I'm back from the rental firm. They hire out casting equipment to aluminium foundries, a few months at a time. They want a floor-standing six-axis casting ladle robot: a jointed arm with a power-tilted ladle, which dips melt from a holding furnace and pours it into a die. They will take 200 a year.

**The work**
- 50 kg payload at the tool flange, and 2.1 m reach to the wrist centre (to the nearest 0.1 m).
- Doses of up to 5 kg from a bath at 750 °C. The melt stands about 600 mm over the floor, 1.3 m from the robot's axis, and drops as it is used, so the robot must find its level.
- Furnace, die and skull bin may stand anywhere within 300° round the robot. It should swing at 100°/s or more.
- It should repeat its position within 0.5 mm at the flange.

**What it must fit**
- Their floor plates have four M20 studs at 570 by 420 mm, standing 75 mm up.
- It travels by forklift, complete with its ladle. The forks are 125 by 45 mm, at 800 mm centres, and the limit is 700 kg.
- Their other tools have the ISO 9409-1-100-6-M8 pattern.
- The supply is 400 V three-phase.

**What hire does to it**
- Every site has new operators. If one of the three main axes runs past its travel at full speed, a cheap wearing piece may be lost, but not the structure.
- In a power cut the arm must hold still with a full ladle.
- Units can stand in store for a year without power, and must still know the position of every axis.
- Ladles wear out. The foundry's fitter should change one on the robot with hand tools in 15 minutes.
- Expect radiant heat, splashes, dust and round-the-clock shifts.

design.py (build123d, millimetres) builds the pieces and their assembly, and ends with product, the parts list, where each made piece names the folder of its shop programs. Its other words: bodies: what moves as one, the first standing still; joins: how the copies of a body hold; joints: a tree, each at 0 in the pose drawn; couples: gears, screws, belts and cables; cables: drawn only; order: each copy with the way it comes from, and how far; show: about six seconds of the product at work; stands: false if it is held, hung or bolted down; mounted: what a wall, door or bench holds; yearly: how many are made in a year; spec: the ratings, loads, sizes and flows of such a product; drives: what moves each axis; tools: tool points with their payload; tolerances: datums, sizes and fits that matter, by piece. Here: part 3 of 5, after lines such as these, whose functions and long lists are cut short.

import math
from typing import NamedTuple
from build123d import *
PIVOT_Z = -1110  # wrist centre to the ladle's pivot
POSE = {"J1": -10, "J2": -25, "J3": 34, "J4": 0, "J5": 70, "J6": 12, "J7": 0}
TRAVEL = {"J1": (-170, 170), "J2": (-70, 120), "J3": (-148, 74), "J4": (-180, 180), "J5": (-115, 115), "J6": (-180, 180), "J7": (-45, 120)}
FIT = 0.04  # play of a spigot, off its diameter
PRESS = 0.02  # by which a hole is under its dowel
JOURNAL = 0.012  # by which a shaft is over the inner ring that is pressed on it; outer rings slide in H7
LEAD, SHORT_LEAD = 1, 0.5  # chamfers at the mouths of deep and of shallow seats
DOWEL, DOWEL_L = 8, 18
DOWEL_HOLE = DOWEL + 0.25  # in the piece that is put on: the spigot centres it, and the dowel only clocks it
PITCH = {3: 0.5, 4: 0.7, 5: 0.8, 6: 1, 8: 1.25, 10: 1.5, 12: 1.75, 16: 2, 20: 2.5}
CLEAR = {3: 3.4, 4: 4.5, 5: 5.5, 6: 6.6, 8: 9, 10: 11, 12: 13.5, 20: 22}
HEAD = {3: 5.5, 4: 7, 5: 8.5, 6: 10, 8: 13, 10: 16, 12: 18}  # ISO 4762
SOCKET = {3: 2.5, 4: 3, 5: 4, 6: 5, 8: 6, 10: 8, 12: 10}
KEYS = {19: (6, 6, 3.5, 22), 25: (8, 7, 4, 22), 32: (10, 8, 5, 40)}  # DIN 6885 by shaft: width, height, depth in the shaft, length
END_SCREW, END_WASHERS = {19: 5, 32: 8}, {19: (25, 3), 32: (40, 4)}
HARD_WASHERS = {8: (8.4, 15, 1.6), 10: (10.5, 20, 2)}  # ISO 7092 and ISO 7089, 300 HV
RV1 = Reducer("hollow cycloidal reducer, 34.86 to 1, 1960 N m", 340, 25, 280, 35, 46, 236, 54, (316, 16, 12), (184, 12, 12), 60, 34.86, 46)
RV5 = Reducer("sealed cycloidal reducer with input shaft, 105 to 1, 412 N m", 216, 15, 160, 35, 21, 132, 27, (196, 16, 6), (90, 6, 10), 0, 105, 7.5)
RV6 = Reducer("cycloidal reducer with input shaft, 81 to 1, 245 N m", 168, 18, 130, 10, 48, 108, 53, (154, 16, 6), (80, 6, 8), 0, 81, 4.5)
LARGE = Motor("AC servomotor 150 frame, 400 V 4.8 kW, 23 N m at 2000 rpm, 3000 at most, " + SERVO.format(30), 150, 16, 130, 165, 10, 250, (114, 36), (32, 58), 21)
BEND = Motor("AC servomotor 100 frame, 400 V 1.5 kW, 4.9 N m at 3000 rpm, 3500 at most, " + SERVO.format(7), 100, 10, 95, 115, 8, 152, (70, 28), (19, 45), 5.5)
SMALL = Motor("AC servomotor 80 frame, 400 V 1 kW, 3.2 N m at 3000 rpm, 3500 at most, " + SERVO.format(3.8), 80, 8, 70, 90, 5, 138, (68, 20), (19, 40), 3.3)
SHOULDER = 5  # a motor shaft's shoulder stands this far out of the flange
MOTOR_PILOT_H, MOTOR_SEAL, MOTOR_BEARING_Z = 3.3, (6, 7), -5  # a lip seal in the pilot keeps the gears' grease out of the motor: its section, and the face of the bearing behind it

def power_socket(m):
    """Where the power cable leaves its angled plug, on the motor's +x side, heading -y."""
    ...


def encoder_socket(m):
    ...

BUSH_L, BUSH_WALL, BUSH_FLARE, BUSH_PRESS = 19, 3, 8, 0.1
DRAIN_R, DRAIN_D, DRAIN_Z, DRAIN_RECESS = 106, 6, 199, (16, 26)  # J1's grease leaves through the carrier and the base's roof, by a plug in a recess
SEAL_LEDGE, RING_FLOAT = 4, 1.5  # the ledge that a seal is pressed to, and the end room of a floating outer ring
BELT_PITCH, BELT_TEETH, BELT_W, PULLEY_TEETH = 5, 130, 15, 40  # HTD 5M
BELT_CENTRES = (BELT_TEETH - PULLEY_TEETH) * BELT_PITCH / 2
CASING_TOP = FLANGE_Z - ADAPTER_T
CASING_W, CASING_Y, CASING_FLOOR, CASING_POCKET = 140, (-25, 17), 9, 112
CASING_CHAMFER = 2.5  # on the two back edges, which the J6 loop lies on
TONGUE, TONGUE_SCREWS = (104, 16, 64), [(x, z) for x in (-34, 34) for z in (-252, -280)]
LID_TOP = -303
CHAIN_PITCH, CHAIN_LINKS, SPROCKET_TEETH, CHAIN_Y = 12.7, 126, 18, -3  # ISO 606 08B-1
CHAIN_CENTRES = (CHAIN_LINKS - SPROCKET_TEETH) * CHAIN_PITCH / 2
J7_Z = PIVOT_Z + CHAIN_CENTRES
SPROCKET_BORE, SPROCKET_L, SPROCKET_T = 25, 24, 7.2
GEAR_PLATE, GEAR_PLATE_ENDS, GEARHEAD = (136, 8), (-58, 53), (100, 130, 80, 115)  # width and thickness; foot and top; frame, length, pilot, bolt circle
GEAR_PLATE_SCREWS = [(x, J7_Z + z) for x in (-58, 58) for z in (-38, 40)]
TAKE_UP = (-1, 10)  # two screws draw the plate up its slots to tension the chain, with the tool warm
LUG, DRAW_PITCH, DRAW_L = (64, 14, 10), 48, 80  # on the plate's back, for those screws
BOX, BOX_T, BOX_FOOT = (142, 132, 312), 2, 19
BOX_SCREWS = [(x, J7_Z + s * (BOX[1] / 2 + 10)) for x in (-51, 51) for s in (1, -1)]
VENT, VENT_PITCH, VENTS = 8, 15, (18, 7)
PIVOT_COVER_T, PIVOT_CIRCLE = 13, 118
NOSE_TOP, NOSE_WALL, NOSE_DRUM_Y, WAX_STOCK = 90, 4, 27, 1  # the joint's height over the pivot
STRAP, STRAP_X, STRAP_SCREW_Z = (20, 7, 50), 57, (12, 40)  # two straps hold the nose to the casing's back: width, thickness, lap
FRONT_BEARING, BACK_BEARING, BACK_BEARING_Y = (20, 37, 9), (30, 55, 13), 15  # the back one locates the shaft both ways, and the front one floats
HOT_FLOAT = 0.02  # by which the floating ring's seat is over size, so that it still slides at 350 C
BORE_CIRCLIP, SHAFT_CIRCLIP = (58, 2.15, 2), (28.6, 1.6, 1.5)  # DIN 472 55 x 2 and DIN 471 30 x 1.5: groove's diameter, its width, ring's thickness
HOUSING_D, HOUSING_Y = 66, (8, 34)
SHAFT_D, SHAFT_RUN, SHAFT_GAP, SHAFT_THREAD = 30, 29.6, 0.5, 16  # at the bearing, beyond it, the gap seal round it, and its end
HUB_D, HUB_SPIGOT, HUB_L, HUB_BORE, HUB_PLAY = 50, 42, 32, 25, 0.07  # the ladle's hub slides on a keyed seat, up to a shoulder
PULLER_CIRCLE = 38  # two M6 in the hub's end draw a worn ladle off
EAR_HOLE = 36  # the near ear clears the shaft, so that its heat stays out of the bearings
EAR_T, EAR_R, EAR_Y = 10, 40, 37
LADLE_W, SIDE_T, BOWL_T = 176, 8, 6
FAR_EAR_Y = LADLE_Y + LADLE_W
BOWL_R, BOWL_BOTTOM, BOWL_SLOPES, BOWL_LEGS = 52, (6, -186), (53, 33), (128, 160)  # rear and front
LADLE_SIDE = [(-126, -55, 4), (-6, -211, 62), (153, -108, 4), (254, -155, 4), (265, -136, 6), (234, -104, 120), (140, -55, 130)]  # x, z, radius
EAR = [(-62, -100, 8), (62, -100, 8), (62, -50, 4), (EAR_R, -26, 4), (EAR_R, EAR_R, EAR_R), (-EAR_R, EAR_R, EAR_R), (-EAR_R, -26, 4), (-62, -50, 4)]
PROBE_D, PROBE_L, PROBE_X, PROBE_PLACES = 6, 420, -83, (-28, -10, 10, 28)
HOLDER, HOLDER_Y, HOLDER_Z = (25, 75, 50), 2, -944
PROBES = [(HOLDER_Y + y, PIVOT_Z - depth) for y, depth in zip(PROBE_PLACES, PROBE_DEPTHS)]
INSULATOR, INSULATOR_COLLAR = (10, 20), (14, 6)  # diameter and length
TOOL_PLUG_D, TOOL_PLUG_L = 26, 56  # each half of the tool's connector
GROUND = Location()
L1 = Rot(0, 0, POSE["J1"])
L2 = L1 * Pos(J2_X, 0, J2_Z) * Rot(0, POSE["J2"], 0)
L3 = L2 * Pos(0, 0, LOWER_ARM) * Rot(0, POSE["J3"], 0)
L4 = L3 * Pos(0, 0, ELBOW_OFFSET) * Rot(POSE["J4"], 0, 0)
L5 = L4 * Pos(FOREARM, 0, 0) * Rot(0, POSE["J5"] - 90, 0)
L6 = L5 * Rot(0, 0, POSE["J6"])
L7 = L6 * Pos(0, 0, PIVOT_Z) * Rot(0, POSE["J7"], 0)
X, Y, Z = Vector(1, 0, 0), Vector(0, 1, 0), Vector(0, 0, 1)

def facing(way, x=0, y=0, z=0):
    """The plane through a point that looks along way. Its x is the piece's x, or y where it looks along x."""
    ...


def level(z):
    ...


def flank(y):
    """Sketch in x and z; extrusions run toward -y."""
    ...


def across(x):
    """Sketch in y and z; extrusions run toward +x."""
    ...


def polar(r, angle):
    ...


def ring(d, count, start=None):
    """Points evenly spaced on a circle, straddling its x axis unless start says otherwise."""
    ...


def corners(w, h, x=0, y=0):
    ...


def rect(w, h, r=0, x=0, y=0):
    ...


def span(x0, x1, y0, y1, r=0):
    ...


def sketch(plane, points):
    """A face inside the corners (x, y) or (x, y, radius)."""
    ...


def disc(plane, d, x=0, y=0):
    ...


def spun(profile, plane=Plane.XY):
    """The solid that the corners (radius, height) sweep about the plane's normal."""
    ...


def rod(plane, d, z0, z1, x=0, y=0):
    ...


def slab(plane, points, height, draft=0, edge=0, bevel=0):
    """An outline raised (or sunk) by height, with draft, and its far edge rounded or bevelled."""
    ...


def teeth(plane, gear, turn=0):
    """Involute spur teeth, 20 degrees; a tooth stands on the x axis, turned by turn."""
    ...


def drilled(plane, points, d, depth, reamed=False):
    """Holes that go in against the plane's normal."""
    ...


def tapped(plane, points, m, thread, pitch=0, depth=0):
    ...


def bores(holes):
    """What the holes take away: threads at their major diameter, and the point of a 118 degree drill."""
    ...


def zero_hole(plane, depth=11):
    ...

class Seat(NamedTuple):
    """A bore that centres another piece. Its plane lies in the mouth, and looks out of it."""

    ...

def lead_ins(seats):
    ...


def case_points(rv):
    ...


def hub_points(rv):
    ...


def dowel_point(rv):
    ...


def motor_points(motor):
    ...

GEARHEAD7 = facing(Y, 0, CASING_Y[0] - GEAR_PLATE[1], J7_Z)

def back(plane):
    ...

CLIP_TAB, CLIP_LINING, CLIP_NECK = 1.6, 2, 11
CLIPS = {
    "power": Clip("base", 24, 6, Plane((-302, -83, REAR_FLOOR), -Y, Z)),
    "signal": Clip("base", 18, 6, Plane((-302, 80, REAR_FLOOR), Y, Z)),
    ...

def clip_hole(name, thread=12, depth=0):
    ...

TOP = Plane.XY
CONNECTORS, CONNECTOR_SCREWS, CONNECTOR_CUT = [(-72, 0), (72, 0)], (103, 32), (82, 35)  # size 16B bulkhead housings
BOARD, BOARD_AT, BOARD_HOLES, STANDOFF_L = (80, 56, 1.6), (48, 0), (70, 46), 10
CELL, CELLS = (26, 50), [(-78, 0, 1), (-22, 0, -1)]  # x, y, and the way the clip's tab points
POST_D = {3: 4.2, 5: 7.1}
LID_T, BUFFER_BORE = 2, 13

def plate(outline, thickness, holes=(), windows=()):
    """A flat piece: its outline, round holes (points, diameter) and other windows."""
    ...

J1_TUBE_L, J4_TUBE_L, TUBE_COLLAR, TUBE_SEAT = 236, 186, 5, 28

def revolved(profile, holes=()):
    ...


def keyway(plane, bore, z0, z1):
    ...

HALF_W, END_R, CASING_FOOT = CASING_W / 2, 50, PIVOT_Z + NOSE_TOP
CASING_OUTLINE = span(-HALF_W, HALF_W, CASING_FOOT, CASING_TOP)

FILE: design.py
CHAIN_SIDE = [(46, CASING_FOOT - 16), (46, -915, 30), (CASING_POCKET / 2, -890, 30), (CASING_POCKET / 2, -545, 30), (45, -520, 30), (45, -490, 30), (END_R, -470, 30),
              (END_R, J7_Z + 46, 11), (LUG[0] / 2 + 6, J7_Z + 58, 11), (LUG[0] / 2 + 6, J7_Z + 90, 11)]
CHAIN_ROOM = CHAIN_SIDE + [(-x, *rest) for x, *rest in CHAIN_SIDE[::-1]]
NECK_ROOM = span(-CASING_POCKET / 2, CASING_POCKET / 2, LID_TOP, CASING_TOP + 30, 11)
PIVOT_SCREWS = ring(PIVOT_CIRCLE, 4, start=0)
STRAP_SCREWS = [(x, -NOSE_TOP - z) for x in (-STRAP_X, STRAP_X) for z in STRAP_SCREW_Z]  # seen from behind, about the pivot
STRAP_DOWEL = (STRAP_X, -NOSE_TOP - sum(STRAP_SCREW_Z) / 2)
CASING_BACK = facing(Y, 0, CASING_Y[1], PIVOT_Z)
HOLDER_SCREWS = [(HOLDER_Y, HOLDER_Z + z) for z in (-15, 15)]
LUG_Y = CASING_Y[0] + LUG[1] / 2
DRAW_SCREWS = [(s * DRAW_PITCH / 2, LUG_Y) for s in (-1, 1)]
ZERO7 = (-40, -44)  # through the near ear into the nose's back


def casing_holes():
    front, floor, rear = flank(CASING_Y[0]), flank(CASING_FLOOR), facing(-X, -HALF_W)
    mirrored = lambda points: [(y, -z) for y, z in points]
    return (tapped(front, GEAR_PLATE_SCREWS, 6, 18) + tapped(front, BOX_SCREWS, 5, 14) + drilled(floor, TONGUE_SCREWS, CLEAR[10], 14)
            + tapped(CASING_BACK, STRAP_SCREWS, 8, 21) + drilled(CASING_BACK, [STRAP_DOWEL], DOWEL - PRESS, 15, reamed=True)
            + tapped(rear, mirrored(HOLDER_SCREWS), 5, 13) + drilled(level(LID_TOP), DRAW_SCREWS, 7, 35)
            + [h for name, clip in CLIPS.items() if clip.body == "flange" for h in clip_hole(name, 10, 12.5)])


def make_casing():
    with BuildPart() as casing:
        extrude(sketch(flank(CASING_Y[1]), CASING_OUTLINE), CASING_Y[1] - CASING_Y[0])
        chamfer(casing.edges().filter_by(Axis.Z).group_by(Axis.Y)[-1], CASING_CHAMFER)
        for room in (CHAIN_ROOM, NECK_ROOM):
            extrude(sketch(flank(CASING_FLOOR), room), CASING_FLOOR - CASING_Y[0], mode=Mode.SUBTRACT)
        add(bores(casing_holes()), mode=Mode.SUBTRACT)
    return casing.part


def round_end(r, top, z=0):
    """A strip that ends in a half round about (0, z)."""
    return [(-r, z - r, r), (r, z - r, r), (r, top), (-r, top)]


PIVOT_AXIS = facing(Y)
BEARING_SHOULDER, BEARING_ROOM = BACK_BEARING_Y + BACK_BEARING[2], (49, 3)  # behind the bearing, for the shaft's circlip: diameter, depth
BEARING_SEAT = Seat(flank(HOUSING_Y[0]), BACK_BEARING[1])
COVER_SEAT, COVER_SEAT_DEPTH = Seat(flank(CASING_Y[0]), 104, SHORT_LEAD), 4  # cut in the four bosses, in one set-up with the bearing's seat


def nose_skin(stock=0):
    with BuildPart() as skin:
        extrude(sketch(flank(CASING_Y[1]), round_end(HALF_W, NOSE_TOP + stock)), CASING_Y[1] - CASING_Y[0] + stock)
        add(spun([(0, CASING_Y[1]), (HALF_W - 0.5, CASING_Y[1]), (HALF_W - 0.5, NOSE_DRUM_Y, 2), (HOUSING_D / 2, NOSE_DRUM_Y, 3), (HOUSING_D / 2, HOUSING_Y[1], 2), (0, HOUSING_Y[1])], PIVOT_AXIS))
        for x in (-STRAP_X, STRAP_X):
            extrude(sketch(flank(CASING_Y[1] + STRAP[1]), span(x - STRAP[0] / 2, x + STRAP[0] / 2, 0, NOSE_TOP + STRAP[2], 8)), STRAP[1] + stock)
        extrude(disc(flank(HOUSING_Y[1]), 14, *ZERO7), HOUSING_Y[1] - NOSE_DRUM_Y)
    return skin.part


def nose_room(stock=0):
    """Round the sprocket and the bearing, open toward the lid and the casing."""
    inside, floor, drum, front = HALF_W - NOSE_WALL, CASING_Y[1] - NOSE_WALL, NOSE_DRUM_Y - NOSE_WALL, CASING_Y[0] - 5
    seat, gap, end = BACK_BEARING[1] / 2 - stock, SHAFT_D / 2 + SHAFT_GAP - stock, BEARING_SHOULDER + BEARING_ROOM[1]
    with BuildPart() as room:
        add(slab(flank(front), round_end(inside, NOSE_TOP + 10), front - floor, edge=2))
        add(spun([(0, floor), (inside - 3, floor), (inside - 3, drum, 2), (HOUSING_D / 2, drum, 3), (HOUSING_D / 2, floor + 1), (0, floor + 1)], PIVOT_AXIS))
        add(rod(PIVOT_AXIS, HOUSING_D, HOUSING_Y[0] - stock, floor + 1), mode=Mode.SUBTRACT)
        with BuildSketch(flank(drum)):
            with PolarLocations(PIVOT_CIRCLE / 2 + 2, 4):  # bosses for the cover's screws
                RectangleRounded(20, 13, 4)
        extrude(amount=drum - front, mode=Mode.SUBTRACT)
        add(spun([(0, 0), (seat, 0), (seat, BEARING_SHOULDER - stock), (BEARING_ROOM[0] / 2, BEARING_SHOULDER - stock), (BEARING_ROOM[0] / 2, end, 1), (gap, end), (gap, HOUSING_Y[1]), (0, HOUSING_Y[1])], PIVOT_AXIS))
    return room.part


def nose_holes():
    straps = facing(Y, y=CASING_Y[1] + STRAP[1])
    return (tapped(COVER_SEAT.mouth, PIVOT_SCREWS, 6, 14) + drilled(straps, STRAP_SCREWS, CLEAR[8], STRAP[1] + 4) + drilled(straps, [STRAP_DOWEL], DOWEL_HOLE, STRAP[1] + 4)
            + zero_hole(facing(Y, ZERO7[0], HOUSING_Y[1], ZERO7[1]), 8.5))


def make_nose():
    with BuildPart() as nose:
        add(nose_skin())
        add([nose_room(), rod(COVER_SEAT.mouth, COVER_SEAT.d, -COVER_SEAT_DEPTH, 0), rod(PIVOT_AXIS, BORE_CIRCLIP[0], BACK_BEARING_Y - BORE_CIRCLIP[1], BACK_BEARING_Y)], mode=Mode.SUBTRACT)
        add(lead_ins([BEARING_SEAT, COVER_SEAT]) + bores(nose_holes()), mode=Mode.SUBTRACT)
    return nose.part

LID_OUTLINE = round_end(HALF_W, J7_Z + GEAR_PLATE_ENDS[0] + TAKE_UP[0] - 0.5, PIVOT_Z)
LID_BOX_SCREWS, LID_PIVOT_SCREWS = [p for p in BOX_SCREWS if p[1] < J7_Z], [(x, PIVOT_Z + z) for x, z in PIVOT_SCREWS]


def make_lid():
    return plate(sketch(TOP, LID_OUTLINE), LID_T, [(LID_BOX_SCREWS, CLEAR[5]), (LID_PIVOT_SCREWS, CLEAR[6]), ([(0, PIVOT_Z)], COVER_SEAT.d + 1)])


def make_top_lid():
    return plate(sketch(TOP, span(-HALF_W, HALF_W, J7_Z + GEAR_PLATE_ENDS[1] + TAKE_UP[1] + 0.5, LID_TOP)), LID_T, [([p for p in BOX_SCREWS if p[1] > J7_Z], CLEAR[5])])


def gear_plate_holes():
    return tapped(level(GEAR_PLATE[1]), ring(GEARHEAD[3], 4), 6, GEAR_PLATE[1] + 2, depth=GEAR_PLATE[1] + 6)


def make_gearhead_plate():
    slots = [sketch(TOP, rect(CLEAR[6], CLEAR[6] + TAKE_UP[1] - TAKE_UP[0], CLEAR[6] / 2, x, z - J7_Z - sum(TAKE_UP) / 2)) for x, z in GEAR_PLATE_SCREWS]
    with BuildPart() as seat:
        add(plate(sketch(TOP, span(-GEAR_PLATE[0] / 2, GEAR_PLATE[0] / 2, *GEAR_PLATE_ENDS, 4)), GEAR_PLATE[1], [([(0, 0)], GEARHEAD[2] + 0.4)], slots))
        add(bores(gear_plate_holes()), mode=Mode.SUBTRACT)
    return seat.part


def lug_holes():
    return tapped(level(LUG[2]), [(x, 0) for x, _ in DRAW_SCREWS], 6, LUG[2] + 2, depth=LUG[2] + 6)


def make_tension_lug():
    with BuildPart() as lug:
        extrude(sketch(TOP, rect(*LUG[:2])), LUG[2])
        add(bores(lug_holes()), mode=Mode.SUBTRACT)
    return lug.part


BOX_BEND = 2 * BOX_T  # outside radius
BOX_VENTS = [(-(VENTS[1] - 1) * VENT_PITCH / 2 + (row + 0.25 - column % 2 / 2) * VENT_PITCH, 28 + column * VENT_PITCH) for column in range(VENTS[0]) for row in range(VENTS[1])]  # y, z
INLET_D, INLET_SLOT, BOX_INLET = 20, 16, (30, 34)  # y, z; a keyhole in the rear side, open toward the foot, so that the box comes off and leaves the leads plugged in


def box_vents(inlet):
    return [(y, z) for y, z in BOX_VENTS if not inlet or math.dist((y, z), BOX_INLET) > INLET_D + 2]


def box_half(inlet):
    """One perforated side, and the floor with its foot. Turned half round, it is the other side and the roof."""
    w, h, depth = BOX[0] / 2, BOX[1] / 2, BOX[2] - BOX_T
    with BuildPart() as half:
        extrude(sketch(level(BOX_BEND), [(BOX_T - w, -h), (w, -h, BOX_BEND), (w, h), (w - BOX_T, h), (w - BOX_T, BOX_T - h, BOX_T), (BOX_T - w, BOX_T - h)]), depth - BOX_BEND)
        extrude(sketch(across(BOX_T - w), [(-h - BOX_FOOT, 0), (BOX_T - h, 0, BOX_BEND), (BOX_T - h, BOX_BEND), (-h, BOX_BEND), (-h, BOX_T, BOX_T), (-h - BOX_FOOT, BOX_T)]), 2 * w - BOX_T - 6)
        add([rod(TOP, CLEAR[5], 0, BOX_T, x, z - J7_Z) for x, z in BOX_SCREWS if z < J7_Z], mode=Mode.SUBTRACT)
        with BuildSketch(across(w - BOX_T)):
            with Locations(*box_vents(inlet)):
                Circle(VENT / 2)
        extrude(amount=BOX_T, mode=Mode.SUBTRACT)
        if inlet:
            side = across(w - BOX_T)
            extrude([disc(side, INLET_D, *BOX_INLET), sketch(side, rect(INLET_SLOT, BOX_INLET[1], 0, BOX_INLET[0], BOX_INLET[1] / 2))], BOX_T, mode=Mode.SUBTRACT)
    return half.part


def make_box_floor():
    return box_half(False)


def make_box_roof():
    return box_half(True)


def make_box_end():
    return plate(sketch(TOP, rect(*BOX[:2], BOX_BEND)), BOX_T)


COVER_SPIGOT, COVER_RING, COVER_MOUTH = LID_T + 3, 6, -3  # the spigot's length, the bearing's outer face, and the mouth of its seat
COVER_FLOOR, COVER_BORE = COVER_RING + RING_FLOAT, FRONT_BEARING[1] + HOT_FLOAT
PIVOT_COVER = [(0, COVER_FLOOR + 1), (13, COVER_FLOOR + 1), (13, COVER_FLOOR), (COVER_BORE / 2, COVER_FLOOR), (COVER_BORE / 2, COVER_MOUTH + SHORT_LEAD), (COVER_BORE / 2 + SHORT_LEAD, COVER_MOUTH),
               (28, COVER_MOUTH), (28, -COVER_SPIGOT), (COVER_SEAT.d / 2 - 0.6, -COVER_SPIGOT), ((COVER_SEAT.d - FIT) / 2, 0.6 - COVER_SPIGOT), ((COVER_SEAT.d - FIT) / 2, 0), (HALF_W, 0),
               (HALF_W, PIVOT_COVER_T - 1), (HALF_W - 1, PIVOT_COVER_T), (0, PIVOT_COVER_T)]
PIVOT_SUNK, COVER_HOLLOW = 6, (23, 49, PIVOT_COVER_T - NOSE_WALL)  # the hollow's radii and floor


def pivot_cover_holes():
    return drilled(level(PIVOT_COVER_T), PIVOT_SCREWS, CLEAR[6], PIVOT_COVER_T + 4)


def make_pivot_cover():
    with BuildPart() as cover:
        add(revolved(PIVOT_COVER, pivot_cover_holes()))
        revolve(sketch(Plane.XZ, span(*COVER_HOLLOW[:2], -COVER_SPIGOT, COVER_HOLLOW[2])), Axis.Z, mode=Mode.SUBTRACT)
        add([rod(TOP, HEAD[6] + 1, PIVOT_COVER_T - PIVOT_SUNK, PIVOT_COVER_T, *p) for p in PIVOT_SCREWS], mode=Mode.SUBTRACT)
    return cover.part


FRONT_BEARING_Y = CASING_Y[0] - LID_T - COVER_RING + FRONT_BEARING[2]
SPROCKET_FACE = CHAIN_Y + SPROCKET_T / 2
HUB_KEY, HUB_END = FAR_EAR_Y + HUB_L / 2 - 1, FAR_EAR_Y + HUB_L
HUB_SEAT, HUB_SEAT_END = HUB_BORE - HUB_PLAY, HUB_END - 2  # the seat ends short of the hub, so that the nut holds the hub to the shoulder
NUT_WASHER, CASTLE_NUT, SPLIT_PIN, SPLIT_PIN_L = (17, 40, 6), (24, 13, 22, 19), 4, 32  # DIN 7349; DIN 935: flats, their height, crown, whole height; ISO 1234
SPLIT_PIN_Y = HUB_END + NUT_WASHER[2] + (CASTLE_NUT[1] + CASTLE_NUT[3]) / 2
SHAFT_START, SHAFT_END, SHAFT_KEY = FRONT_BEARING_Y - FRONT_BEARING[2] - 1, SPLIT_PIN_Y + 7, SPROCKET_FACE - SPROCKET_L / 2
LADLE_SHAFT = [(0, SHAFT_START), (FRONT_BEARING[0] / 2 - 0.6, SHAFT_START), ((FRONT_BEARING[0] + JOURNAL) / 2, SHAFT_START + 0.6), ((FRONT_BEARING[0] + JOURNAL) / 2, FRONT_BEARING_Y), (SPROCKET_BORE / 2 - 0.5, FRONT_BEARING_Y),
               (SPROCKET_BORE / 2 - 0.01, FRONT_BEARING_Y + 0.5), (SPROCKET_BORE / 2 - 0.01, SPROCKET_FACE), (18, SPROCKET_FACE), (18, BACK_BEARING_Y), ((SHAFT_D + JOURNAL) / 2, BACK_BEARING_Y), ((SHAFT_D + JOURNAL) / 2, HOUSING_Y[1] + 1),
               (SHAFT_RUN / 2, HOUSING_Y[1] + 2), (SHAFT_RUN / 2, FAR_EAR_Y), (HUB_SEAT / 2, FAR_EAR_Y), (HUB_SEAT / 2, HUB_SEAT_END - LEAD), (HUB_SEAT / 2 - LEAD, HUB_SEAT_END),
               (SHAFT_THREAD / 2, HUB_SEAT_END), (SHAFT_THREAD / 2, SHAFT_END - 1.5), (SHAFT_THREAD / 2 - 1.5, SHAFT_END), (0, SHAFT_END)]


def hub_profile(bore):
    return [(HUB_BORE / 2 + SHORT_LEAD, 0), (HUB_SPIGOT / 2 - 0.5, 0), (HUB_SPIGOT / 2, 0.5), (HUB_SPIGOT / 2, EAR_T), (HUB_D / 2, EAR_T), (HUB_D / 2, HUB_L - 1), (HUB_D / 2 - 1, HUB_L), (bore / 2, HUB_L),
            (bore / 2, SHORT_LEAD + (HUB_BORE - bore) / 2)]


def key_seat(bore, middle):
    """The pocket for a round-ended key, on the +x side of a shaft along z."""
    width, height, sunk, length = KEYS[bore]
    return slab(across(bore / 2 - sunk), rect(width, length, width / 2, 0, middle), height)


def ladle_shaft_holes():
    return drilled(facing(X, SHAFT_THREAD / 2, z=SPLIT_PIN_Y), [(0, 0)], SPLIT_PIN, SHAFT_THREAD + 3)


def make_ladle_shaft():
    with BuildPart() as shaft:
        add(revolved(LADLE_SHAFT, ladle_shaft_holes()))
        revolve(sketch(Plane.XZ, span(SHAFT_CIRCLIP[0] / 2, SHAFT_D, BEARING_SHOULDER, BEARING_SHOULDER + SHAFT_CIRCLIP[1])), Axis.Z, mode=Mode.SUBTRACT)
        add([key_seat(SPROCKET_BORE, SHAFT_KEY), key_seat(HUB_BORE, HUB_KEY)], mode=Mode.SUBTRACT)
    return shaft.part


def puller_holes():
    return tapped(level(HUB_L), ring(PULLER_CIRCLE, 2), 6, 12)


def make_ladle_hub():
    with BuildPart() as hub:
        add(revolved(hub_profile(HUB_BORE), puller_holes()))
        add(keyway(TOP, HUB_BORE, 0, HUB_L), mode=Mode.SUBTRACT)
    return hub.part


def make_ladle_side():
    return plate(sketch(TOP, LADLE_SIDE), SIDE_T)


def near_ear_holes():
    return zero_hole(facing(Z, *ZERO7, EAR_T), EAR_T + 5)


def make_near_ear():
    with BuildPart() as ear:
        add(plate(sketch(TOP, EAR), EAR_T, [([(0, 0)], EAR_HOLE)]))
        add(bores(near_ear_holes()), mode=Mode.SUBTRACT)
    return ear.part


def make_far_ear():
    return plate(sketch(TOP, EAR), EAR_T, [([(0, 0)], HUB_SPIGOT + 0.3)])


BOWL_W = LADLE_W - 2 * SIDE_T


def make_ladle_bowl():
    """A plate rolled to a V, with its rear leg along -x and the bend starting at the origin."""
    turn = sum(BOWL_SLOPES)
    apex = (BOWL_R + BOWL_T) * math.tan(math.radians(turn / 2))
    tip = Vector(apex, 0) + Vector(*polar(apex + BOWL_LEGS[1], turn))
    inner = tip + Vector(*polar(BOWL_T, turn + 90))
    with BuildPart() as bowl:
        extrude(sketch(flank(BOWL_W), [(-BOWL_LEGS[0], 0), (apex, 0, BOWL_R + BOWL_T), (tip.X, tip.Y), (inner.X, inner.Y), (BOWL_R * math.tan(math.radians(turn / 2)), BOWL_T, BOWL_R), (-BOWL_LEGS[0], BOWL_T)]), BOWL_W)
    return bowl.part


def holder_holes():
    return (drilled(level(HOLDER[2] / 2), [(PROBE_X + HALF_W, y - HOLDER_Y) for y, _ in PROBES], INSULATOR[0] + 0.2, HOLDER[2] + 5)
            + drilled(facing(-X, -HOLDER[0]), [(y - HOLDER_Y, z - HOLDER_Z) for y, z in HOLDER_SCREWS], CLEAR[5], HOLDER[0] + 3))


def make_probe_holder():
    with BuildPart() as holder:
        extrude(sketch(level(-HOLDER[2] / 2), span(-HOLDER[0], 0, -HOLDER[1] / 2, HOLDER[1] / 2)), HOLDER[2])
        add(bores(holder_holes()), mode=Mode.SUBTRACT)
    return holder.part


# ================================================================ Bought: servomotors
def stations(m):
    """Along a motor: its front shield, the end of its stator room, and its rear shield."""
    return -m.flange - 8, -round(0.74 * m.body), -round(0.74 * m.body) - m.frame // 10


def journal(m):
    return m.shaft[0] + 6


def o_ring_groove(r, cord):
    return spun([(r, 0), (r + 1.4 * cord, 0), (r + 1.4 * cord, -0.78 * cord), (r, -0.78 * cord)])


def angled_plug(mouth, root, d):
    return [rod(across(0), d, root, mouth.X + d / 2, 0, mouth.Z), rod(flank(0), d - 2, 0, -mouth.Y, mouth.X, mouth.Z)]


def screw_heads(plane, d, points):
    """Button heads on a bought unit."""
    with BuildPart() as head:
        add(spun([(0, -1), (d / 2, -1), (d / 2, 0.4 * d, 0.2 * d), (0, 0.4 * d)]))
        with BuildSketch(level(0.4 * d)):
            RegularPolygon(d / 4, 6)
        extrude(amount=-0.3 * d, mode=Mode.SUBTRACT)
    return [plane * Pos(*p) * head.part for p in points]


def motor_housing(m):
    front, rear, shield = stations(m)
    r, bearing, plug = round(0.43 * m.frame), journal(m) / 2 + m.frame // 12, power_socket(m)
    seal, ledge = journal(m) / 2 + MOTOR_SEAL[0], MOTOR_PILOT_H - MOTOR_SEAL[1]
    with BuildPart() as housing:
        add(slab(level(-m.flange), rect(m.frame, m.frame, m.frame / 14), m.flange))
        add(slab(level(-m.flange), rect(m.frame - 3, m.frame - 3, m.frame / 9), m.flange - m.body, edge=m.frame / 30))
        add(spun([(0, 0), ((m.pilot - FIT) / 2, 0), ((m.pilot - FIT) / 2, 2.5), (m.pilot / 2 - 0.8, MOTOR_PILOT_H), (0, MOTOR_PILOT_H)]))
        with BuildSketch(level(-m.flange)):
            with PolarLocations(m.circle / 2 + 15, 4, 45):  # flutes for the screws
                SlotCenterToCenter(30, HEAD[m.screw] + 3)
            with PolarLocations(m.frame / 2, 4):
                with GridLocations(0, 0.5 * m.frame, 1, 2):
                    Circle(m.frame / 32)
        extrude(amount=-m.body, mode=Mode.SUBTRACT)
        for z in (front, shield):  # seams of the end shields
            add(slab(level(z), rect(m.frame, m.frame), -1) - slab(level(z), rect(m.frame - 5, m.frame - 5, m.frame / 9 - 1), -1), mode=Mode.SUBTRACT)
        add(screw_heads(facing(-Z, z=-m.body), m.frame // 16, corners(0.8 * m.frame, 0.52 * m.frame)))
        add(slab(across(m.frame / 2 - 3), rect(m.frame // 4, m.frame // 4, 3, 0, plug.Z), 7))
        add(angled_plug(plug, m.frame / 2, m.frame // 5))
        add(spun([(0, 4), (seal, 4), (seal, ledge), (seal - SEAL_LEDGE, ledge), (seal - SEAL_LEDGE, MOTOR_BEARING_Z), (bearing, MOTOR_BEARING_Z), (bearing, front), (r, front), (r, rear),
                  (bearing, rear), (bearing, shield), (r, shield), (r, 5 - m.body), (8, 5 - m.body), (8, -m.body), (0, -m.body)]), mode=Mode.SUBTRACT)
        add([o_ring_groove(m.pilot / 2 + 1, 2), *[rod(TOP, CLEAR[m.screw], -m.flange, 0, *p) for p in motor_points(m)]] if m is not BEND else [rod(TOP, CLEAR[m.screw], -m.flange, 0, *p) for p in motor_points(m)], mode=Mode.SUBTRACT)
    return housing.part


def motor_stator(m):
    front, rear, _ = stations(m)
    r, gap = round(0.43 * m.frame), round(0.29 * m.frame)
    return revolved([(gap, front - 10), (gap + 3, front - 10), (gap + 3, front - 2, 1.5), (r - 4, front - 2, 1.5), (r - 4, front - 10), (r, front - 10), (r, rear + 10), (r - 4, rear + 10), (r - 4, rear + 2, 1.5),
                     (gap + 3, rear + 2, 1.5), (gap + 3, rear + 10), (gap, rear + 10)])


def motor_bearings(m):
    front, rear, shield = stations(m)
    inner, outer = journal(m) / 2 + 0.01, journal(m) / 2 + m.frame // 12
    return Part([spun(span(inner, outer, z0, z1, 0.6)) for z0, z1 in ((front, MOTOR_BEARING_Z), (shield, rear))])


def motor_seal(m):
    return Pos(0, 0, MOTOR_PILOT_H - MOTOR_SEAL[1]) * lip_seal((journal(m), journal(m) + 2 * MOTOR_SEAL[0], MOTOR_SEAL[1]))


def motor_brake(m):
    r, shield = round(0.43 * m.frame), stations(m)[2]
    return revolved([(10.5, shield - 1), (r - 3, shield - 1), (r - 3, shield - 6), (r, shield - 6), (r, 5 - m.body), (10.5, 5 - m.body)])


def motor_encoder(m):
    (d, h), plug = m.cap, encoder_socket(m)
    with BuildPart() as encoder:
        add(spun([(0, -m.body), (d / 2, -m.body), (d / 2 - 2, 6 - h - m.body, 4), (0.32 * d, 5 - h - m.body), (0.3 * d, -h - m.body, 1), (0, -h - m.body)]))
        add(angled_plug(plug, d / 2 - 6, h // 2 + 1))
        add(screw_heads(facing(-Z, z=5.2 - h - m.body), d // 16, ring(0.76 * d, 4)))
        add(rod(TOP, 11, -m.body - 10, -m.body), mode=Mode.SUBTRACT)
    return encoder.part


def keyed_end(d, end):
    """What a shaft's end loses to its key and its tapped centre."""
    return [key_seat(d, end - 3 - KEYS[d][3] / 2), rod(TOP, END_SCREW[d], end - 22, end)]


def motor_rotor(m):
    front, rear, shield = stations(m)
    (d, end), j, core = m.shaft, journal(m) / 2, round(0.29 * m.frame) - 0.7
    with BuildPart() as rotor:
        add(spun([(0, end), (d / 2 - 0.6, end), (d / 2 - 0.01, end - 0.6), (d / 2 - 0.01, SHOULDER), (j, SHOULDER), (j, front - 0.05), (j + 3, front - 0.05), (j + 3, front - 10), (core, front - 10), (core, rear + 10),
                  (j + 3, rear + 10), (j + 3, rear + 0.05), (j, rear + 0.05), (j, shield), (10, shield), (10, 7 - m.body), (5, 7 - m.body), (5, -m.body - 9), (0, -m.body - 9)]))
        add(keyed_end(d, end), mode=Mode.SUBTRACT)
    return rotor.part


# ================================================================ Bought: reducers
def races(rv):
    """The two main bearings: inner and outer radius, and where each starts and ends."""
    b = round(0.7 * (rv.body - rv.hub) / 2)
    return rv.hub / 2 - b / 2, rv.hub / 2 + b / 2, (4 - rv.spigot, 4 - rv.spigot + b), (rv.length - 5 - b, rv.length - 5)


def case_ring(rv):
    """Bore and cord of the O-ring under the case's flange."""
    return rv.body + 4, 3 if rv.body > 170 else 2


def reducer_case(rv):
    inner, outer, low, high = races(rv)
    r, flange, pins = (rv.body - FIT) / 2, rv.outer / 2, rv.hub / 2 + 1
    front = [(r, rv.flange), (r, rv.length - 1), (r - 1, rv.length)] if rv.length > rv.flange else []
    with BuildPart() as case:
        add(spun([(outer, -rv.spigot), (r - 1, -rv.spigot), (r, 1 - rv.spigot), (r, 0), (flange, 0), (flange, rv.flange - 1), (flange - 1, rv.flange), *front, (rv.hub / 2 + 0.3, rv.length),
                  (rv.hub / 2 + 0.3, rv.length - 4), (outer, rv.length - 4), (outer, high[0]), (pins, high[0]), (pins, low[1]), (outer, low[1])]))
        add(back(TOP) * o_ring_groove(case_ring(rv)[0] / 2, case_ring(rv)[1]), mode=Mode.SUBTRACT)
        add([rod(TOP, CLEAR[rv.screws[2]], 0, rv.flange, *p) for p in case_points(rv)], mode=Mode.SUBTRACT)
        if rv.sunk:
            add([rod(TOP, HEAD[rv.screws[2]] + 1, rv.flange - rv.sunk, rv.flange, *p) for p in case_points(rv)], mode=Mode.SUBTRACT)
    return case.part


def reducer_bearings(rv):
    inner, outer, low, high = races(rv)
    return Part([spun(span(inner + 0.02, outer, *z, 1)) for z in (low, high)])


def hub_thread(rv):
    return 2 * rv.hub_screws[2] + 4


def input_journal(rv, play=0):
    """The end of a centre gear or input shaft that runs in the carrier, with the collar that keeps it there."""
    r, z = (rv.bore / 2 + 9 if rv.bore else 12.5) + play, -rv.spigot
    return [(r, z), (r, z + 12 - play), (r + 3, z + 12 - play), (r + 3, z + 20 + play), (r, z + 20 + play), (r, z + 30 + play)]


INPUT_STEM, INPUT_END, INPUT_SEAT = 36, 162, 85
DRAIN_RING = (8, 2)


def reducer_carrier(rv):
    inner, outer, low, high = races(rv)
    r, z = (rv.hub - FIT) / 2, 1 - rv.spigot
    if rv.bore:
        seat = input_journal(rv, 0.03)
        inside = [(rv.bore / 2 + 5, rv.face), (rv.bore / 2 + 5, rv.face - TUBE_COLLAR), (rv.bore / 2 + 1, rv.face - TUBE_COLLAR), (rv.bore / 2 + 1, seat[-1][1]), *seat[:0:-1], (seat[0][0], z)]
    elif rv in (RV5, RV6):
        seat = input_journal(rv, 0.03)
        inside = [(0, rv.face), (0, seat[-1][1]), *seat[:0:-1], (seat[0][0], z)]
    else:
        inside = [(0, rv.face), (0, rv.face - 8), (INPUT_STEM / 2 + 1, rv.face - 8), (INPUT_STEM / 2 + 1, z)]
    with BuildPart() as carrier:
        add(spun([(r, z), (r, low[0] - 0.03), (inner, low[0] - 0.03), (inner, high[1] + 0.03), (r, high[1] + 0.03), (r, rv.face - 0.6), (r - 0.6, rv.face), *inside]))
        add([rod(TOP, rv.hub_screws[2], rv.face - hub_thread(rv), rv.face, *p) for p in hub_points(rv)] + [rod(TOP, DOWEL, rv.face - 9, rv.face, *dowel_point(rv))], mode=Mode.SUBTRACT)
        if rv is RV1:
            add([rod(TOP, DRAIN_D, z, rv.face, DRAIN_R, 0), Pos(DRAIN_R, 0, rv.face) * o_ring_groove(DRAIN_RING[0] / 2, DRAIN_RING[1])], mode=Mode.SUBTRACT)
    return carrier.part


def input_gear():
    """Comes with its reducer, and goes on the motor's shaft; its teeth mesh inside the carrier."""
    d, end = LARGE.shaft
    with BuildPart() as gear:
        add(spun([(d / 2, SHOULDER), (25, SHOULDER), (25, end + 8), (INPUT_STEM / 2, end + 14), (INPUT_STEM / 2, INPUT_END - 1), (INPUT_STEM / 2 - 1, INPUT_END), (7.5, INPUT_END), (7.5, INPUT_SEAT),
                  (CLEAR[8] / 2, INPUT_SEAT), (CLEAR[8] / 2, end + 1), (d / 2, end + 1)]))
        add(keyway(TOP, d, SHOULDER, end + 1), mode=Mode.SUBTRACT)
    return gear.part


def centre_gear(rv, gear, middle, bearing, shoulder):
    """The hollow input of a reducer: its wheel's middle, and the shoulder of the bearing at its far end, along the reducer's z."""
    seat, inside = input_journal(rv), rv.bore / 2 + 2
    with BuildPart() as wheel:
        extrude(teeth(level(middle - gear.width / 2), gear, 180 / gear.teeth), gear.width)
        add(rod(TOP, 2 * inside + 2, middle - gear.width, middle + gear.width), mode=Mode.SUBTRACT)
        add(spun([(inside, shoulder - bearing[2]), ((bearing[0] + JOURNAL) / 2, shoulder - bearing[2]), ((bearing[0] + JOURNAL) / 2, shoulder), (bearing[0] / 2 + 2, shoulder), (bearing[0] / 2 + 2, shoulder + 3), (seat[0][0], shoulder + 3),
                  *seat[1:], (inside, seat[-1][1])]))
    return wheel.part


def input_shaft(rv, shoulder, end):
    """Modelled along the reducer's -z, like a motor's shaft."""
    seat = [(r, -z) for r, z in input_journal(rv)[:0:-1]]
    with BuildPart() as shaft:
        add(spun([(0, seat[0][1]), *seat, (seat[0][0], shoulder), (9.49, shoulder), (9.49, end - 0.6), (8.9, end), (0, end)]))
        add(keyed_end(19, end), mode=Mode.SUBTRACT)
    return shaft.part


GEARHEAD_FLANGE, GEARHEAD_SHOULDER = 12, SPROCKET_FACE - SPROCKET_L - GEARHEAD7.origin.Y


def make_gearhead_case():
    frame, length, pilot, circle = GEARHEAD
    with BuildPart() as case:
        add(slab(TOP, rect(frame, frame, 7), -GEARHEAD_FLANGE))
        add(spun([(0, 4), (pilot / 2 - 0.8, 4), (pilot / 2, 3.2), (pilot / 2, -10), (45, -10), (45, 30 - length), (0, 30 - length)]))
        add(slab(level(-length), rect(SMALL.frame + 2, SMALL.frame + 2, 18), 30))
        add(spun([(0, 5), (15.53, 5), (15.53, -20), (36, -20), (36, 48 - length), (16, 48 - length), (16, 5 - length), (SMALL.pilot / 2, 5 - length), (SMALL.pilot / 2, -length - 1), (0, -length - 1)]), mode=Mode.SUBTRACT)
        add([rod(TOP, CLEAR[6], -GEARHEAD_FLANGE, 0, *p) for p in ring(circle, 4)] + [rod(TOP, SMALL.screw, -length, 14 - length, *p) for p in motor_points(SMALL)], mode=Mode.SUBTRACT)
    return case.part


def make_gearhead_output():
    end = GEARHEAD_SHOULDER + SPROCKET_L
    with BuildPart() as output:
        add(spun([(0, end), (12, end), (12.49, end - 0.5), (12.49, GEARHEAD_SHOULDER), (15.5, GEARHEAD_SHOULDER), (15.5, -20.03), (35.9, -20.03), (35.9, 48.03 - GEARHEAD[1]), (0, 48.03 - GEARHEAD[1])]))
        add(key_seat(SPROCKET_BORE, end - SPROCKET_L / 2), mode=Mode.SUBTRACT)
    return output.part


def make_gearhead_input():
    d, end = SMALL.shaft
    with BuildPart() as sun:
        add(spun([(d / 2, SHOULDER), (15.5, SHOULDER), (15.5, end + 7.5), (0, end + 7.5), (0, end), (d / 2, end)]))
        add(keyway(TOP, d, SHOULDER, end), mode=Mode.SUBTRACT)
    return sun.part


# ================================================================ Bought: belt, chain and their wheels
PULLEY_R, PULLEY_L, PULLEY_MIDDLE = PULLEY_TEETH * BELT_PITCH / (2 * math.pi), 41, 29
BELT_BACK, BELT_LAND, BELT_TOOTH = 1.17, 0.57, [(0.58, 1.94), (1.07, 1.61), (1.44, 0.97), (1.8, 0)]


def make_pulley():
    r, low, high = PULLEY_R - BELT_LAND, PULLEY_MIDDLE - BELT_W / 2 - 1, PULLEY_MIDDLE + BELT_W / 2 + 1
    with BuildPart() as pulley:
        add(spun([(9.5, 0), (18, 0), (18, low - 2), (r + 4, low - 2), (r + 4, low), (r, low), (r, high), (r + 4, high), (r + 4, high + 2), (18, high + 2), (18, PULLEY_L), (9.5, PULLEY_L)]))
        with BuildSketch(level(low)):
            with PolarLocations(r - 0.3, PULLEY_TEETH, 180 / PULLEY_TEETH):
                Circle(1.9)
        extrude(amount=high - low, mode=Mode.SUBTRACT)
        add(keyway(TOP, 19, 0, PULLEY_L), mode=Mode.SUBTRACT)
    return pulley.part


def on_loop(s, r, centres, h=0):
    """The point s along a loop round two equal wheels, clockwise from the top of the first, and h outside it."""
    half = centres + math.pi * r
    far, s = divmod(s, half)
    x, y = (s, r + h) if s < centres else (centres + (r + h) * math.sin((s - centres) / r), (r + h) * math.cos((s - centres) / r))
    return (centres - x, -y) if far else (x, y)


def make_timing_belt():
    tooth = [(-u, h) for u, h in BELT_TOOTH[::-1]] + BELT_TOOTH
    inside = [on_loop((k + 0.5) * BELT_PITCH + u, PULLEY_R, BELT_CENTRES, -BELT_LAND - h) for k in range(BELT_TEETH) for u, h in tooth]
    r = PULLEY_R + BELT_BACK
    with BuildPart() as belt:
        extrude(Face(sketch(TOP, span(-r, BELT_CENTRES + r, -r, r, r)).outer_wire(), [Wire.make_polygon(inside)]), BELT_W / 2, dir=Z, both=True)
    return belt.part


SPROCKET_R, ROLLER, SPROCKET_HUB = CHAIN_PITCH / 2 / math.sin(math.pi / SPROCKET_TEETH), 8.51, 47


def make_sprocket():
    seat, p, tip = 0.505 * ROLLER, SPROCKET_R, SPROCKET_R + 2.8
    with BuildPart() as sprocket:
        add(spun([(SPROCKET_BORE / 2, -SPROCKET_T / 2), (tip - 6, -SPROCKET_T / 2), (tip, 1.6 - SPROCKET_T / 2), (tip, SPROCKET_T / 2 - 1.6), (tip - 6, SPROCKET_T / 2), (SPROCKET_HUB / 2, SPROCKET_T / 2),
                  (SPROCKET_HUB / 2, SPROCKET_L - SPROCKET_T / 2), (SPROCKET_BORE / 2, SPROCKET_L - SPROCKET_T / 2)]))
        flare = math.radians(22)
        gap = sketch(level(-SPROCKET_T / 2), [(p - seat / math.sin(flare), 0, seat), *[(p + 5, s * (5 + seat / math.sin(flare)) * math.tan(flare)) for s in (-1, 1)]])
        extrude([gap.rotate(Axis.Z, k * 360 / SPROCKET_TEETH) for k in range(SPROCKET_TEETH)], SPROCKET_T, mode=Mode.SUBTRACT)
        add([keyway(TOP, SPROCKET_BORE, -SPROCKET_T, SPROCKET_L), rod(across(0), 6, 14, SPROCKET_HUB, 0, SPROCKET_L / 2)], mode=Mode.SUBTRACT)
    return sprocket.part


def make_chain():
    """Inner and outer links as one loop."""
    run, wrap = round(CHAIN_CENTRES / CHAIN_PITCH), SPROCKET_TEETH // 2
    pins = [Vector(k * CHAIN_PITCH, SPROCKET_R) for k in range(run)] + [Vector(CHAIN_CENTRES, 0) + Vector(*polar(SPROCKET_R, 90 - k * 180 / wrap)) for k in range(wrap)]
    pins += [Vector(CHAIN_CENTRES, 0) - p for p in pins]
    links = []
    for plates, middle, d in (((3.9, 5.65), 3.9, ROLLER), ((5.7, 7.25), 0, 0)):
        with BuildPart() as link:
            for z in (plates[0], -plates[1]):
                with BuildSketch(level(z)):
                    SlotCenterToCenter(CHAIN_PITCH, 11.8)
                extrude(amount=plates[1] - plates[0])
            with Locations((-CHAIN_PITCH / 2, 0), (CHAIN_PITCH / 2, 0)):
                Cylinder(d / 2 if d else 2.22, 2 * middle if d else 17)
                if d:
                    Cylinder(2.26, 20, mode=Mode.SUBTRACT)
        links.append(link.part.solid())
    return Part([links[k % 2].moved(Location((p + q) / 2, (0, 0, math.degrees(math.atan2(q.Y - p.Y, q.X - p.X))))) for k, (p, q) in enumerate(zip(pins, pins[1:] + pins[:1]))])


# ================================================================ Bought: standard parts
def cap_screw(m, length):
    """ISO 4762."""
    r, tip = HEAD[m] / 2, min(0.6, 0.12 * m)
    with BuildPart() as screw:
        add(spun([(0, -length), (m / 2 - tip, -length), (m / 2, tip - length), (m / 2, 0), (r, 0), (r, 0.9 * m), (r - 0.1 * m, m), (0, m)]))
        with BuildSketch(level(m)):
            RegularPolygon(SOCKET[m] / 2, 6, major_radius=False)
        extrude(amount=-0.55 * m, mode=Mode.SUBTRACT)
    return screw.part


def set_screw(m, length):
    """ISO 4026."""
    with BuildPart() as screw:
        add(spun([(0, -length), (0.4 * m, -length), (m / 2, 0.1 * m - length), (m / 2, 0), (0, 0)]))
        with BuildSketch():
            RegularPolygon(m / 4, 6, major_radius=False)
        extrude(amount=-0.6 * m, mode=Mode.SUBTRACT)
    return screw.part


def nut(m, flats, height):
    with BuildPart() as hexagon:
        with BuildSketch():
            RegularPolygon(flats / 2, 6, major_radius=False)
            Circle(m / 2, mode=Mode.SUBTRACT)
        extrude(amount=height)
    return hexagon.part


def washer(bore, d, t):
    return revolved(span(bore / 2, d / 2, 0, t))


def make_castle_nut():
    """DIN 935."""
    flats, low, crown, height = CASTLE_NUT
    with BuildPart() as castle:
        add([nut(SHAFT_THREAD, flats, low), washer(SHAFT_THREAD, crown, height)])
        with BuildSketch(level(low)):
            with PolarLocations(crown / 2 - 2, 6):
                Rectangle(8, SPLIT_PIN + 0.5)
        extrude(amount=height - low, mode=Mode.SUBTRACT)
    return castle.part


def make_split_pin():
    """ISO 1234; its eye stands on z = 0, and its legs are opened round the nut's crown."""
    d, opened, straight = 0.9 * SPLIT_PIN, 60, CASTLE_NUT[2]
    with BuildPart() as split:
        with BuildSketch():
            Circle(d / 2)
            with Locations((0.05, 0)):
                Rectangle(d, 2 * d, align=(Align.MAX, Align.CENTER), mode=Mode.SUBTRACT)
        with BuildLine(Plane.XZ):
            Line((0, 0), (0, -straight))
            bend = JernArc((0, -straight), (0, -1), d, opened)
            Line(bend @ 1, bend @ 1 + (bend % 1) * (SPLIT_PIN_L - straight - bend.length))
        sweep()
        mirror(about=Plane.YZ)
        add([rod(TOP, d, 0, 1), flank(0) * Pos(0, 3.6) * Solid.make_torus(2.7, d / 4)])
    return split.part


def circlip(size, way, back_width, lug, hole):
    """DIN 471 (way 1) or DIN 472 (way -1), as it sits on its groove's floor; it thins toward its lugs."""
    r, gap = size[0] / 2, 0.14 * size[0]
    eyes = [(side * (gap / 2 + hole), -math.sqrt((r + way * (lug - hole)) ** 2 - (gap / 2 + hole) ** 2)) for side in (1, -1)]
    with BuildPart() as clip:
        with BuildSketch():
            Circle(max(r, r + way * lug))
            Circle(min(r, r + way * lug), mode=Mode.SUBTRACT)
            Rectangle(gap + 4 * hole, 2 * r, align=(Align.CENTER, Align.MAX), mode=Mode.INTERSECT)
            inner, outer = (disc(TOP, 2 * r), disc(TOP, 2 * (r + way * 0.8 * back_width), 0, way * 0.2 * back_width))[::way]
            add(outer - inner)
            Rectangle(gap, 2 * r, align=(Align.CENTER, Align.MAX), mode=Mode.SUBTRACT)
            with Locations(*eyes):
                Circle(hole / 2, mode=Mode.SUBTRACT)
        extrude(amount=size[2])
    return clip.part


def make_insulator():
    (d, length), (collar, high), bore = INSULATOR, INSULATOR_COLLAR, PROBE_D / 2 + 0.2
    return revolved([(bore, -length), (d / 2 - 0.5, -length), (d / 2, 0.5 - length), (d / 2, 0), (collar / 2, 0), (collar / 2, high), (bore, high)])


TERMINAL_T, TERMINAL_REACH, TERMINAL_H = 1, 13, 10


def make_ring_terminal():
    """Its barrel is bent up."""
    with BuildPart() as terminal:
        add([rod(TOP, 11, 0, TERMINAL_T), slab(TOP, span(-TERMINAL_REACH, 0, -2, 2), TERMINAL_T), rod(TOP, 5, 0, TERMINAL_H, -TERMINAL_REACH, 0)])
        add([rod(TOP, PROBE_D + 0.4, 0, TERMINAL_T), rod(TOP, 3.4, 2, TERMINAL_H, -TERMINAL_REACH, 0)], mode=Mode.SUBTRACT)
    return terminal.part


def tool_plug(coupling):
    """One half of an in-line M23 connector; the halves meet on z = 0."""
    r, length = TOOL_PLUG_D / 2, TOOL_PLUG_L
    return revolved([(0, 0), (r + coupling, 0), (r + coupling, 16), (r, 17), (r, length - 14), (r - 2, length - 12), (r - 2, length), (7, length), (7, length - 8), (0, length - 8)])


def standoff(m):
    return revolved([(0, 0), (POST_D[m] / 2 + 0.04, 0), (POST_D[m] / 2 + 0.04, STANDOFF_L), (m / 2, STANDOFF_L), (m / 2, 1), (0, 1)])


def end_washer(shaft):
    return washer(CLEAR[END_SCREW[shaft]], *END_WASHERS[shaft])


def pin(d, z0, z1):
    return revolved([(0, z0), (0.4 * d, z0), (d / 2, z0 + 0.1 * d), (d / 2, z1 - 0.1 * d), (0.4 * d, z1), (0, z1)])


def key(bore):
    width, height, _, length = KEYS[bore]
    with BuildPart() as feather:
        extrude(sketch(across(0), rect(width, length, width / 2)), height)
    return feather.part


def o_ring(bore, cord):
    with BuildPart() as seal:
        Torus((bore + cord) / 2, cord / 2)
    return seal.part


def bearing_ring(size, outer):
    """One ring of a deep-groove ball bearing; the balls are drawn as a bead on the inner one, and the shields, which lie under its faces, as part of the outer one."""
    r0, r1, w = size[0] / 2, size[1] / 2, size[2]
    h, play, sunk = r1 - r0, 0.03 * outer, 0.5 * outer
    land, rim = r0 + 0.3 * h + play, r1 - 0.24 * h
    track = [(land, sunk), (land, 0.3 * w - play), (r0 + 0.7 * h + play, 0.3 * w - play), (r0 + 0.7 * h + play, 0.7 * w + play), (land, 0.7 * w + play), (land, w - sunk)]
    return revolved([(r1, 0), (rim, 0), (rim, sunk), *track, (rim, w - sunk), (rim, w), (r1, w)] if outer else [(r0, 0), *track, (r0, w)])


def lip_seal(size):
    r, h, w = size[0] / 2, (size[1] - size[0]) / 2, size[2]
    case = [(0.93, 0), (1, 0.1), (1, 0.9), (0.93, 1), (0.76, 1), (0.72, 0.95), (0.72, 0.28)]
    lip = [(0.3, 0.28), (0.3, 0.95), (0.23, 0.95), (0, 0.72), (0.2, 0.28), (0.22, 0)]
    return revolved([*[(r + a * h, b * w) for a, b in case], *[(r + a * w, b * w) for a, b in lip]])


def make_grease_plug():
    """DIN 906 M10x1; it seals in its taper thread, which is drawn straight"""
    return set_screw(10, 8)

def make_connector():
    """A size 16B bulkhead housing with its insert and two latching levers."""
    with BuildPart() as housing:
        add([slab(TOP, rect(117, 45, 4), 4), slab(TOP, rect(92, 43, 5), 29), slab(TOP, rect(78, 33, 2), -18)])
        add([slab(level(14), rect(56, 7, 3, 0, s * 24), 22) for s in (1, -1)])
        add([slab(level(29), rect(80, 34, 3), -12), *[rod(TOP, CLEAR[4], 0, 4, *p) for p in corners(*CONNECTOR_SCREWS)]], mode=Mode.SUBTRACT)
    return housing.part


def make_cell():
    return revolved([(0, -CELL[1] / 2), (CELL[0] / 2, -CELL[1] / 2, 1.5), (CELL[0] / 2, CELL[1] / 2, 1.5), (0, CELL[1] / 2)])


def p_clip(bore, m):
    """Lined; its tab lies on z = 0 round the screw."""
    r, reach = bore / 2 + CLIP_LINING, bore / 2 + CLIP_NECK
    with BuildPart() as clip:
        add([rod(flank(0), 2 * r, -6, 6, -reach, r), slab(TOP, span(-reach, 6, -6, 6), CLIP_TAB)])
        add([rod(flank(0), bore, -7, 7, -reach, r), rod(TOP, m + 0.3, 0, 2)], mode=Mode.SUBTRACT)
    return clip.part


def make_grommet():
    r = INLET_D / 2
    return revolved([(r - 3, -2.5), (r + 3, -2.5), (r + 3, 0), (r, 0), (r, BOX_T), (r + 3, BOX_T), (r + 3, BOX_T + 2.5), (r - 3, BOX_T + 2.5)])


# ================================================================ Where each copy stands
FRAMES = {"base": GROUND, "turret": L1, "lower arm": L2, "elbow": L3, "forearm": L4, "wrist": L5, "flange": L6, "ladle": L7}
PLACES, BODIES, PIECES = {}, {body: [] for body in FRAMES}, {}
JOINTS, JOINS, COUPLES, DRIVES, SOCKETS = [], [], [], [], {}
YELLOW, BLACK, WHITE = "#f5a800 gloss paint", "black paint", "#e6e4de paint"


def numbers(v):
    return [round(c, 4) for c in v]


def spot(body, at):
    return numbers((FRAMES[body] * Pos(*at)).position)


def heading(body, way):
    return numbers(Plane(FRAMES[body]).from_local_coords(way) - FRAMES[body].position)


def on(plane, x=0, y=0, z=0, turn=0):
    return Plane(plane.location * Pos(x, y, z) * Rot(0, 0, turn))


def aimed(plane, way):
    return Plane(plane.origin, way, plane.z_dir)


def put(piece, body, plane=Plane.XY, **entry):
    """Stands one more copy of a piece on a body, and gives the copy's name."""
    PIECES.setdefault(piece, entry)
    PLACES.setdefault(piece, []).append(FRAMES[body] * plane.location)
    BODIES[body].append(f"{piece}-{len(PLACES[piece])}")
    return BODIES[body][-1]


def made(piece, body, plane, material, finish, folder=None, **more):
    return put(piece, body, plane, folder=folder or piece.lower().replace(" ", "_"), material=material, finish=finish, **more)


def step(copies, body, way, travel):
    return {"put": copies if isinstance(copies, list) else [copies], "from": heading(body, way), "travel": travel}


def group(name, steps, body, way, travel):
    return [{"group": name, "steps": steps}, step("@" + name, body, way, travel)]


def hinge(name, parent, body, plane, **more):
    if body not in FRAMES:
        FRAMES[body], BODIES[body] = FRAMES[parent], []
    JOINTS.append({"name": name, "type": "hinge", "on": parent, "moves": body, "at": spot(parent, plane.origin), "axis": heading(parent, plane.z_dir), **more})


def axis(name, parent, body, plane):
    """The controller's range; the hard stops of J1 to J3 lie just beyond it."""
    hinge(name, parent, body, plane, range=[end - POSE[name] for end in TRAVEL[name]])


def thread(m, x, y, z0, z1, pitch=0):
    return {"male": False, "d": m, "pitch": pitch or PITCH[m], "from": numbers((x, y, z0)), "to": numbers((x, y, z1))}


def screws(m, length, body, face, points, painted=False, locked=False, zinc=False):
    """Cap screws, class 12.9, whose heads bear on a face, as a step of the order."""
    kind, finish = ("Painted screw", YELLOW) if painted else ("Zinc screw", "zinc steel") if zinc else ("Screw", "blackened steel")
    name = f"{kind} M{m}x{length}" + " with thread lock" * locked
    return step([put(name, body, on(face, *p), bought=f"ISO4762 M{m}x{length}", finish=finish) for p in points], body, face.z_dir, length + 2)


def washered(length, body, face, points):
    """M6 screws on washers."""
    return [step([put("Washer M6", body, on(face, *p), bought="ISO7089 M6") for p in points], body, face.z_dir, 10), screws(6, length, body, face.offset(1.6), points, locked=True)]


def hard_washers(m, body, face, points, travel=10, painted=False):
    entry = {"bought": "ISO7089 M10"} if m == 10 else {"bought": "small washer ISO7092 M{}, {} x {} x {}".format(m, *HARD_WASHERS[m])}
    name, finish = (f"Painted washer M{m}", YELLOW) if painted else (f"Washer M{m}", "zinc steel")
    return step([put(name, body, on(face, *p), material="hardened steel 300 HV", finish=finish, **entry) for p in points], body, face.z_dir, travel)


def on_aluminium(m, length, body, face, points, travel=10, painted=False):
    """Locked screws on hardened washers."""
    return [hard_washers(m, body, face, points, travel, painted), screws(m, length, body, face.offset(HARD_WASHERS[m][2]), points, painted, locked=True)]


def dowel(body, face, point, holder):
    copy = put("Dowel", body, on(face, *point, -DOWEL_L / 2), bought=f"ISO2338 {DOWEL}x{DOWEL_L}")
    JOINS.append([copy, holder, "press"])
    return step(copy, body, face.z_dir, 12)


def plugs(body, face, points=((0, 0),)):
    entry = {"bought": "taper screw plug DIN906 M10x1, with thread sealant", "material": "steel", "finish": "zinc steel", "grams": 4, "threads": [{**thread(10, 0, 0, 0, -8, 1), "male": True}]}
    return step([put("Grease plug", body, on(face, *p), **entry) for p in points], body, face.z_dir, 12)


def gasket(size, body, face):
    """An O-ring in the groove that lies behind a face."""
    name = "{}x{}".format(*size)
    return step(put("O-ring " + name, body, face.offset(-0.39 * size[1]), bought="ORING " + name), body, face.z_dir, 50)


def ball_bearing(name, size, outer_body, inner_body, plane, inner_plane=None, kind=""):
    entry = {"bought": "deep-groove ball bearing {} {} x {} x {}".format(name, *size) + kind, "material": "bearing steel 100Cr6", "finish": "steel"}
    return [put(f"Bearing {name} outer", outer_body, plane, **entry), put(f"Bearing {name} inner", inner_body, inner_plane or plane, **entry)]


def shaft_seal(size, body, plane, holder):
    copy = put("Lip seal {}x{}".format(*size), body, plane, bought="rotary shaft seal {} x {} x {}, type A".format(*size), material="rubber FKM", finish="black rubber")
    JOINS.append([copy, holder, "press"])
    return step(copy, body, -plane.z_dir, 30)


def bush(name, body, mouth, holder):
    copy = made(name, body, mouth, ACETAL, "black plastic")
    JOINS.extend([[copy, holder, "press"], [copy, holder, "snap"]])
    return step(copy, body, mouth.z_dir, BUSH_L + 20)


def feather(bore, body, plane):
    width, height, sunk, length = KEYS[bore]
    copy = put(f"Key {width}x{height}", body, on(plane, bore / 2 - sunk), bought=f"parallel key DIN6885 A {width} x {height} x {length}", material="steel C45", finish="steel")
    return step(copy, body, plane.x_dir, 10)


def keyed(wheel, body, plane, shaft, length):
    """Key, wheel, end washer and screw on a shaft (diameter, shoulder, end) along the plane's normal."""
    d, shoulder, end = shaft
    m, (wide, thick) = END_SCREW[d], END_WASHERS[d]
    cap = put(f"End washer {wide}", body, plane.offset(shoulder + length), bought=f"shaft end washer {CLEAR[m]} x {wide} x {thick}", material="steel", finish="blackened steel")
    return [feather(d, body, plane.offset(end - 3 - KEYS[d][3] / 2)), step(wheel, body, plane.z_dir, length + 10), step(cap, body, plane.z_dir, 5),
            screws(m, 20, body, plane.offset(shoulder + length + thick), [(0, 0)], locked=True)]


def motor(size, m, joint, body, plane, plug, key_way):
    """A servomotor with its plugs toward plug; its rotor is a body of its own. Gives its parts and the rotor's plane."""
    hinge(joint + " rotor", body, joint + " rotor", plane)
    case, rotor, grams = aimed(plane, plug), aimed(plane, key_way), lambda share: round(1000 * m.kg * share)
    parts = [put(f"{size} motor {part}", body, case, bought=m.name, material=material, finish=finish, grams=grams(share)) for part, material, finish, share in MOTOR_PARTS]
    parts.append(put(f"{size} motor rotor", joint + " rotor", rotor, bought=m.name, material="steel", finish="steel", grams=grams(0.26), threads=[thread(END_SCREW[m.shaft[0]], 0, 0, m.shaft[1], m.shaft[1] - 22)]))
    rated, peak, speed = RATINGS[joint]
    DRIVES.append({"joint": joint, "by": [parts[1], parts[-1]], "rated": rated, "peak": peak, "speed": speed, "brake": True})
    SOCKETS[joint] = [(body, case.from_local_coords(at), case.y_dir) for at in (power_socket(m), encoder_socket(m))]
    return parts, rotor


def reducer(joint, rv, case_body, case, hub_body, hub, input_body, input_plane, sense, finish="steel", **more):
    """Case, main bearings, carrier and input of one unit. Seen from the case, the input turns the way the carrier does."""
    grams = lambda share: round(1000 * rv.kg * share)
    entry = {"bought": rv.name, "material": "steel"}
    parts = [put(joint + " reducer case", case_body, case, finish=finish, grams=grams(0.34), **entry), put(joint + " reducer bearings", case_body, case, finish="steel", grams=grams(0.05), **entry),
             put(joint + " reducer carrier", hub_body, hub, finish="blackened steel", grams=grams(0.55 if rv.bore else 0.58), threads=[thread(rv.hub_screws[2], *p, rv.face, rv.face - hub_thread(rv)) for p in hub_points(rv)], **entry),
             put(joint + " reducer input", input_body, input_plane, finish="steel", grams=grams(0.06 if rv.bore else 0.03), **entry, **more)]
    COUPLES.append({"follows": input_body, "drive": joint, "ratio": sense * rv.ratio, "between": [parts[3], parts[2]], "unit": True})
    return parts


def case_screws(rv, length, body, case, painted=False):
    return screws(rv.screws[2], length, body, case.offset(rv.flange - rv.sunk), case_points(rv), painted)
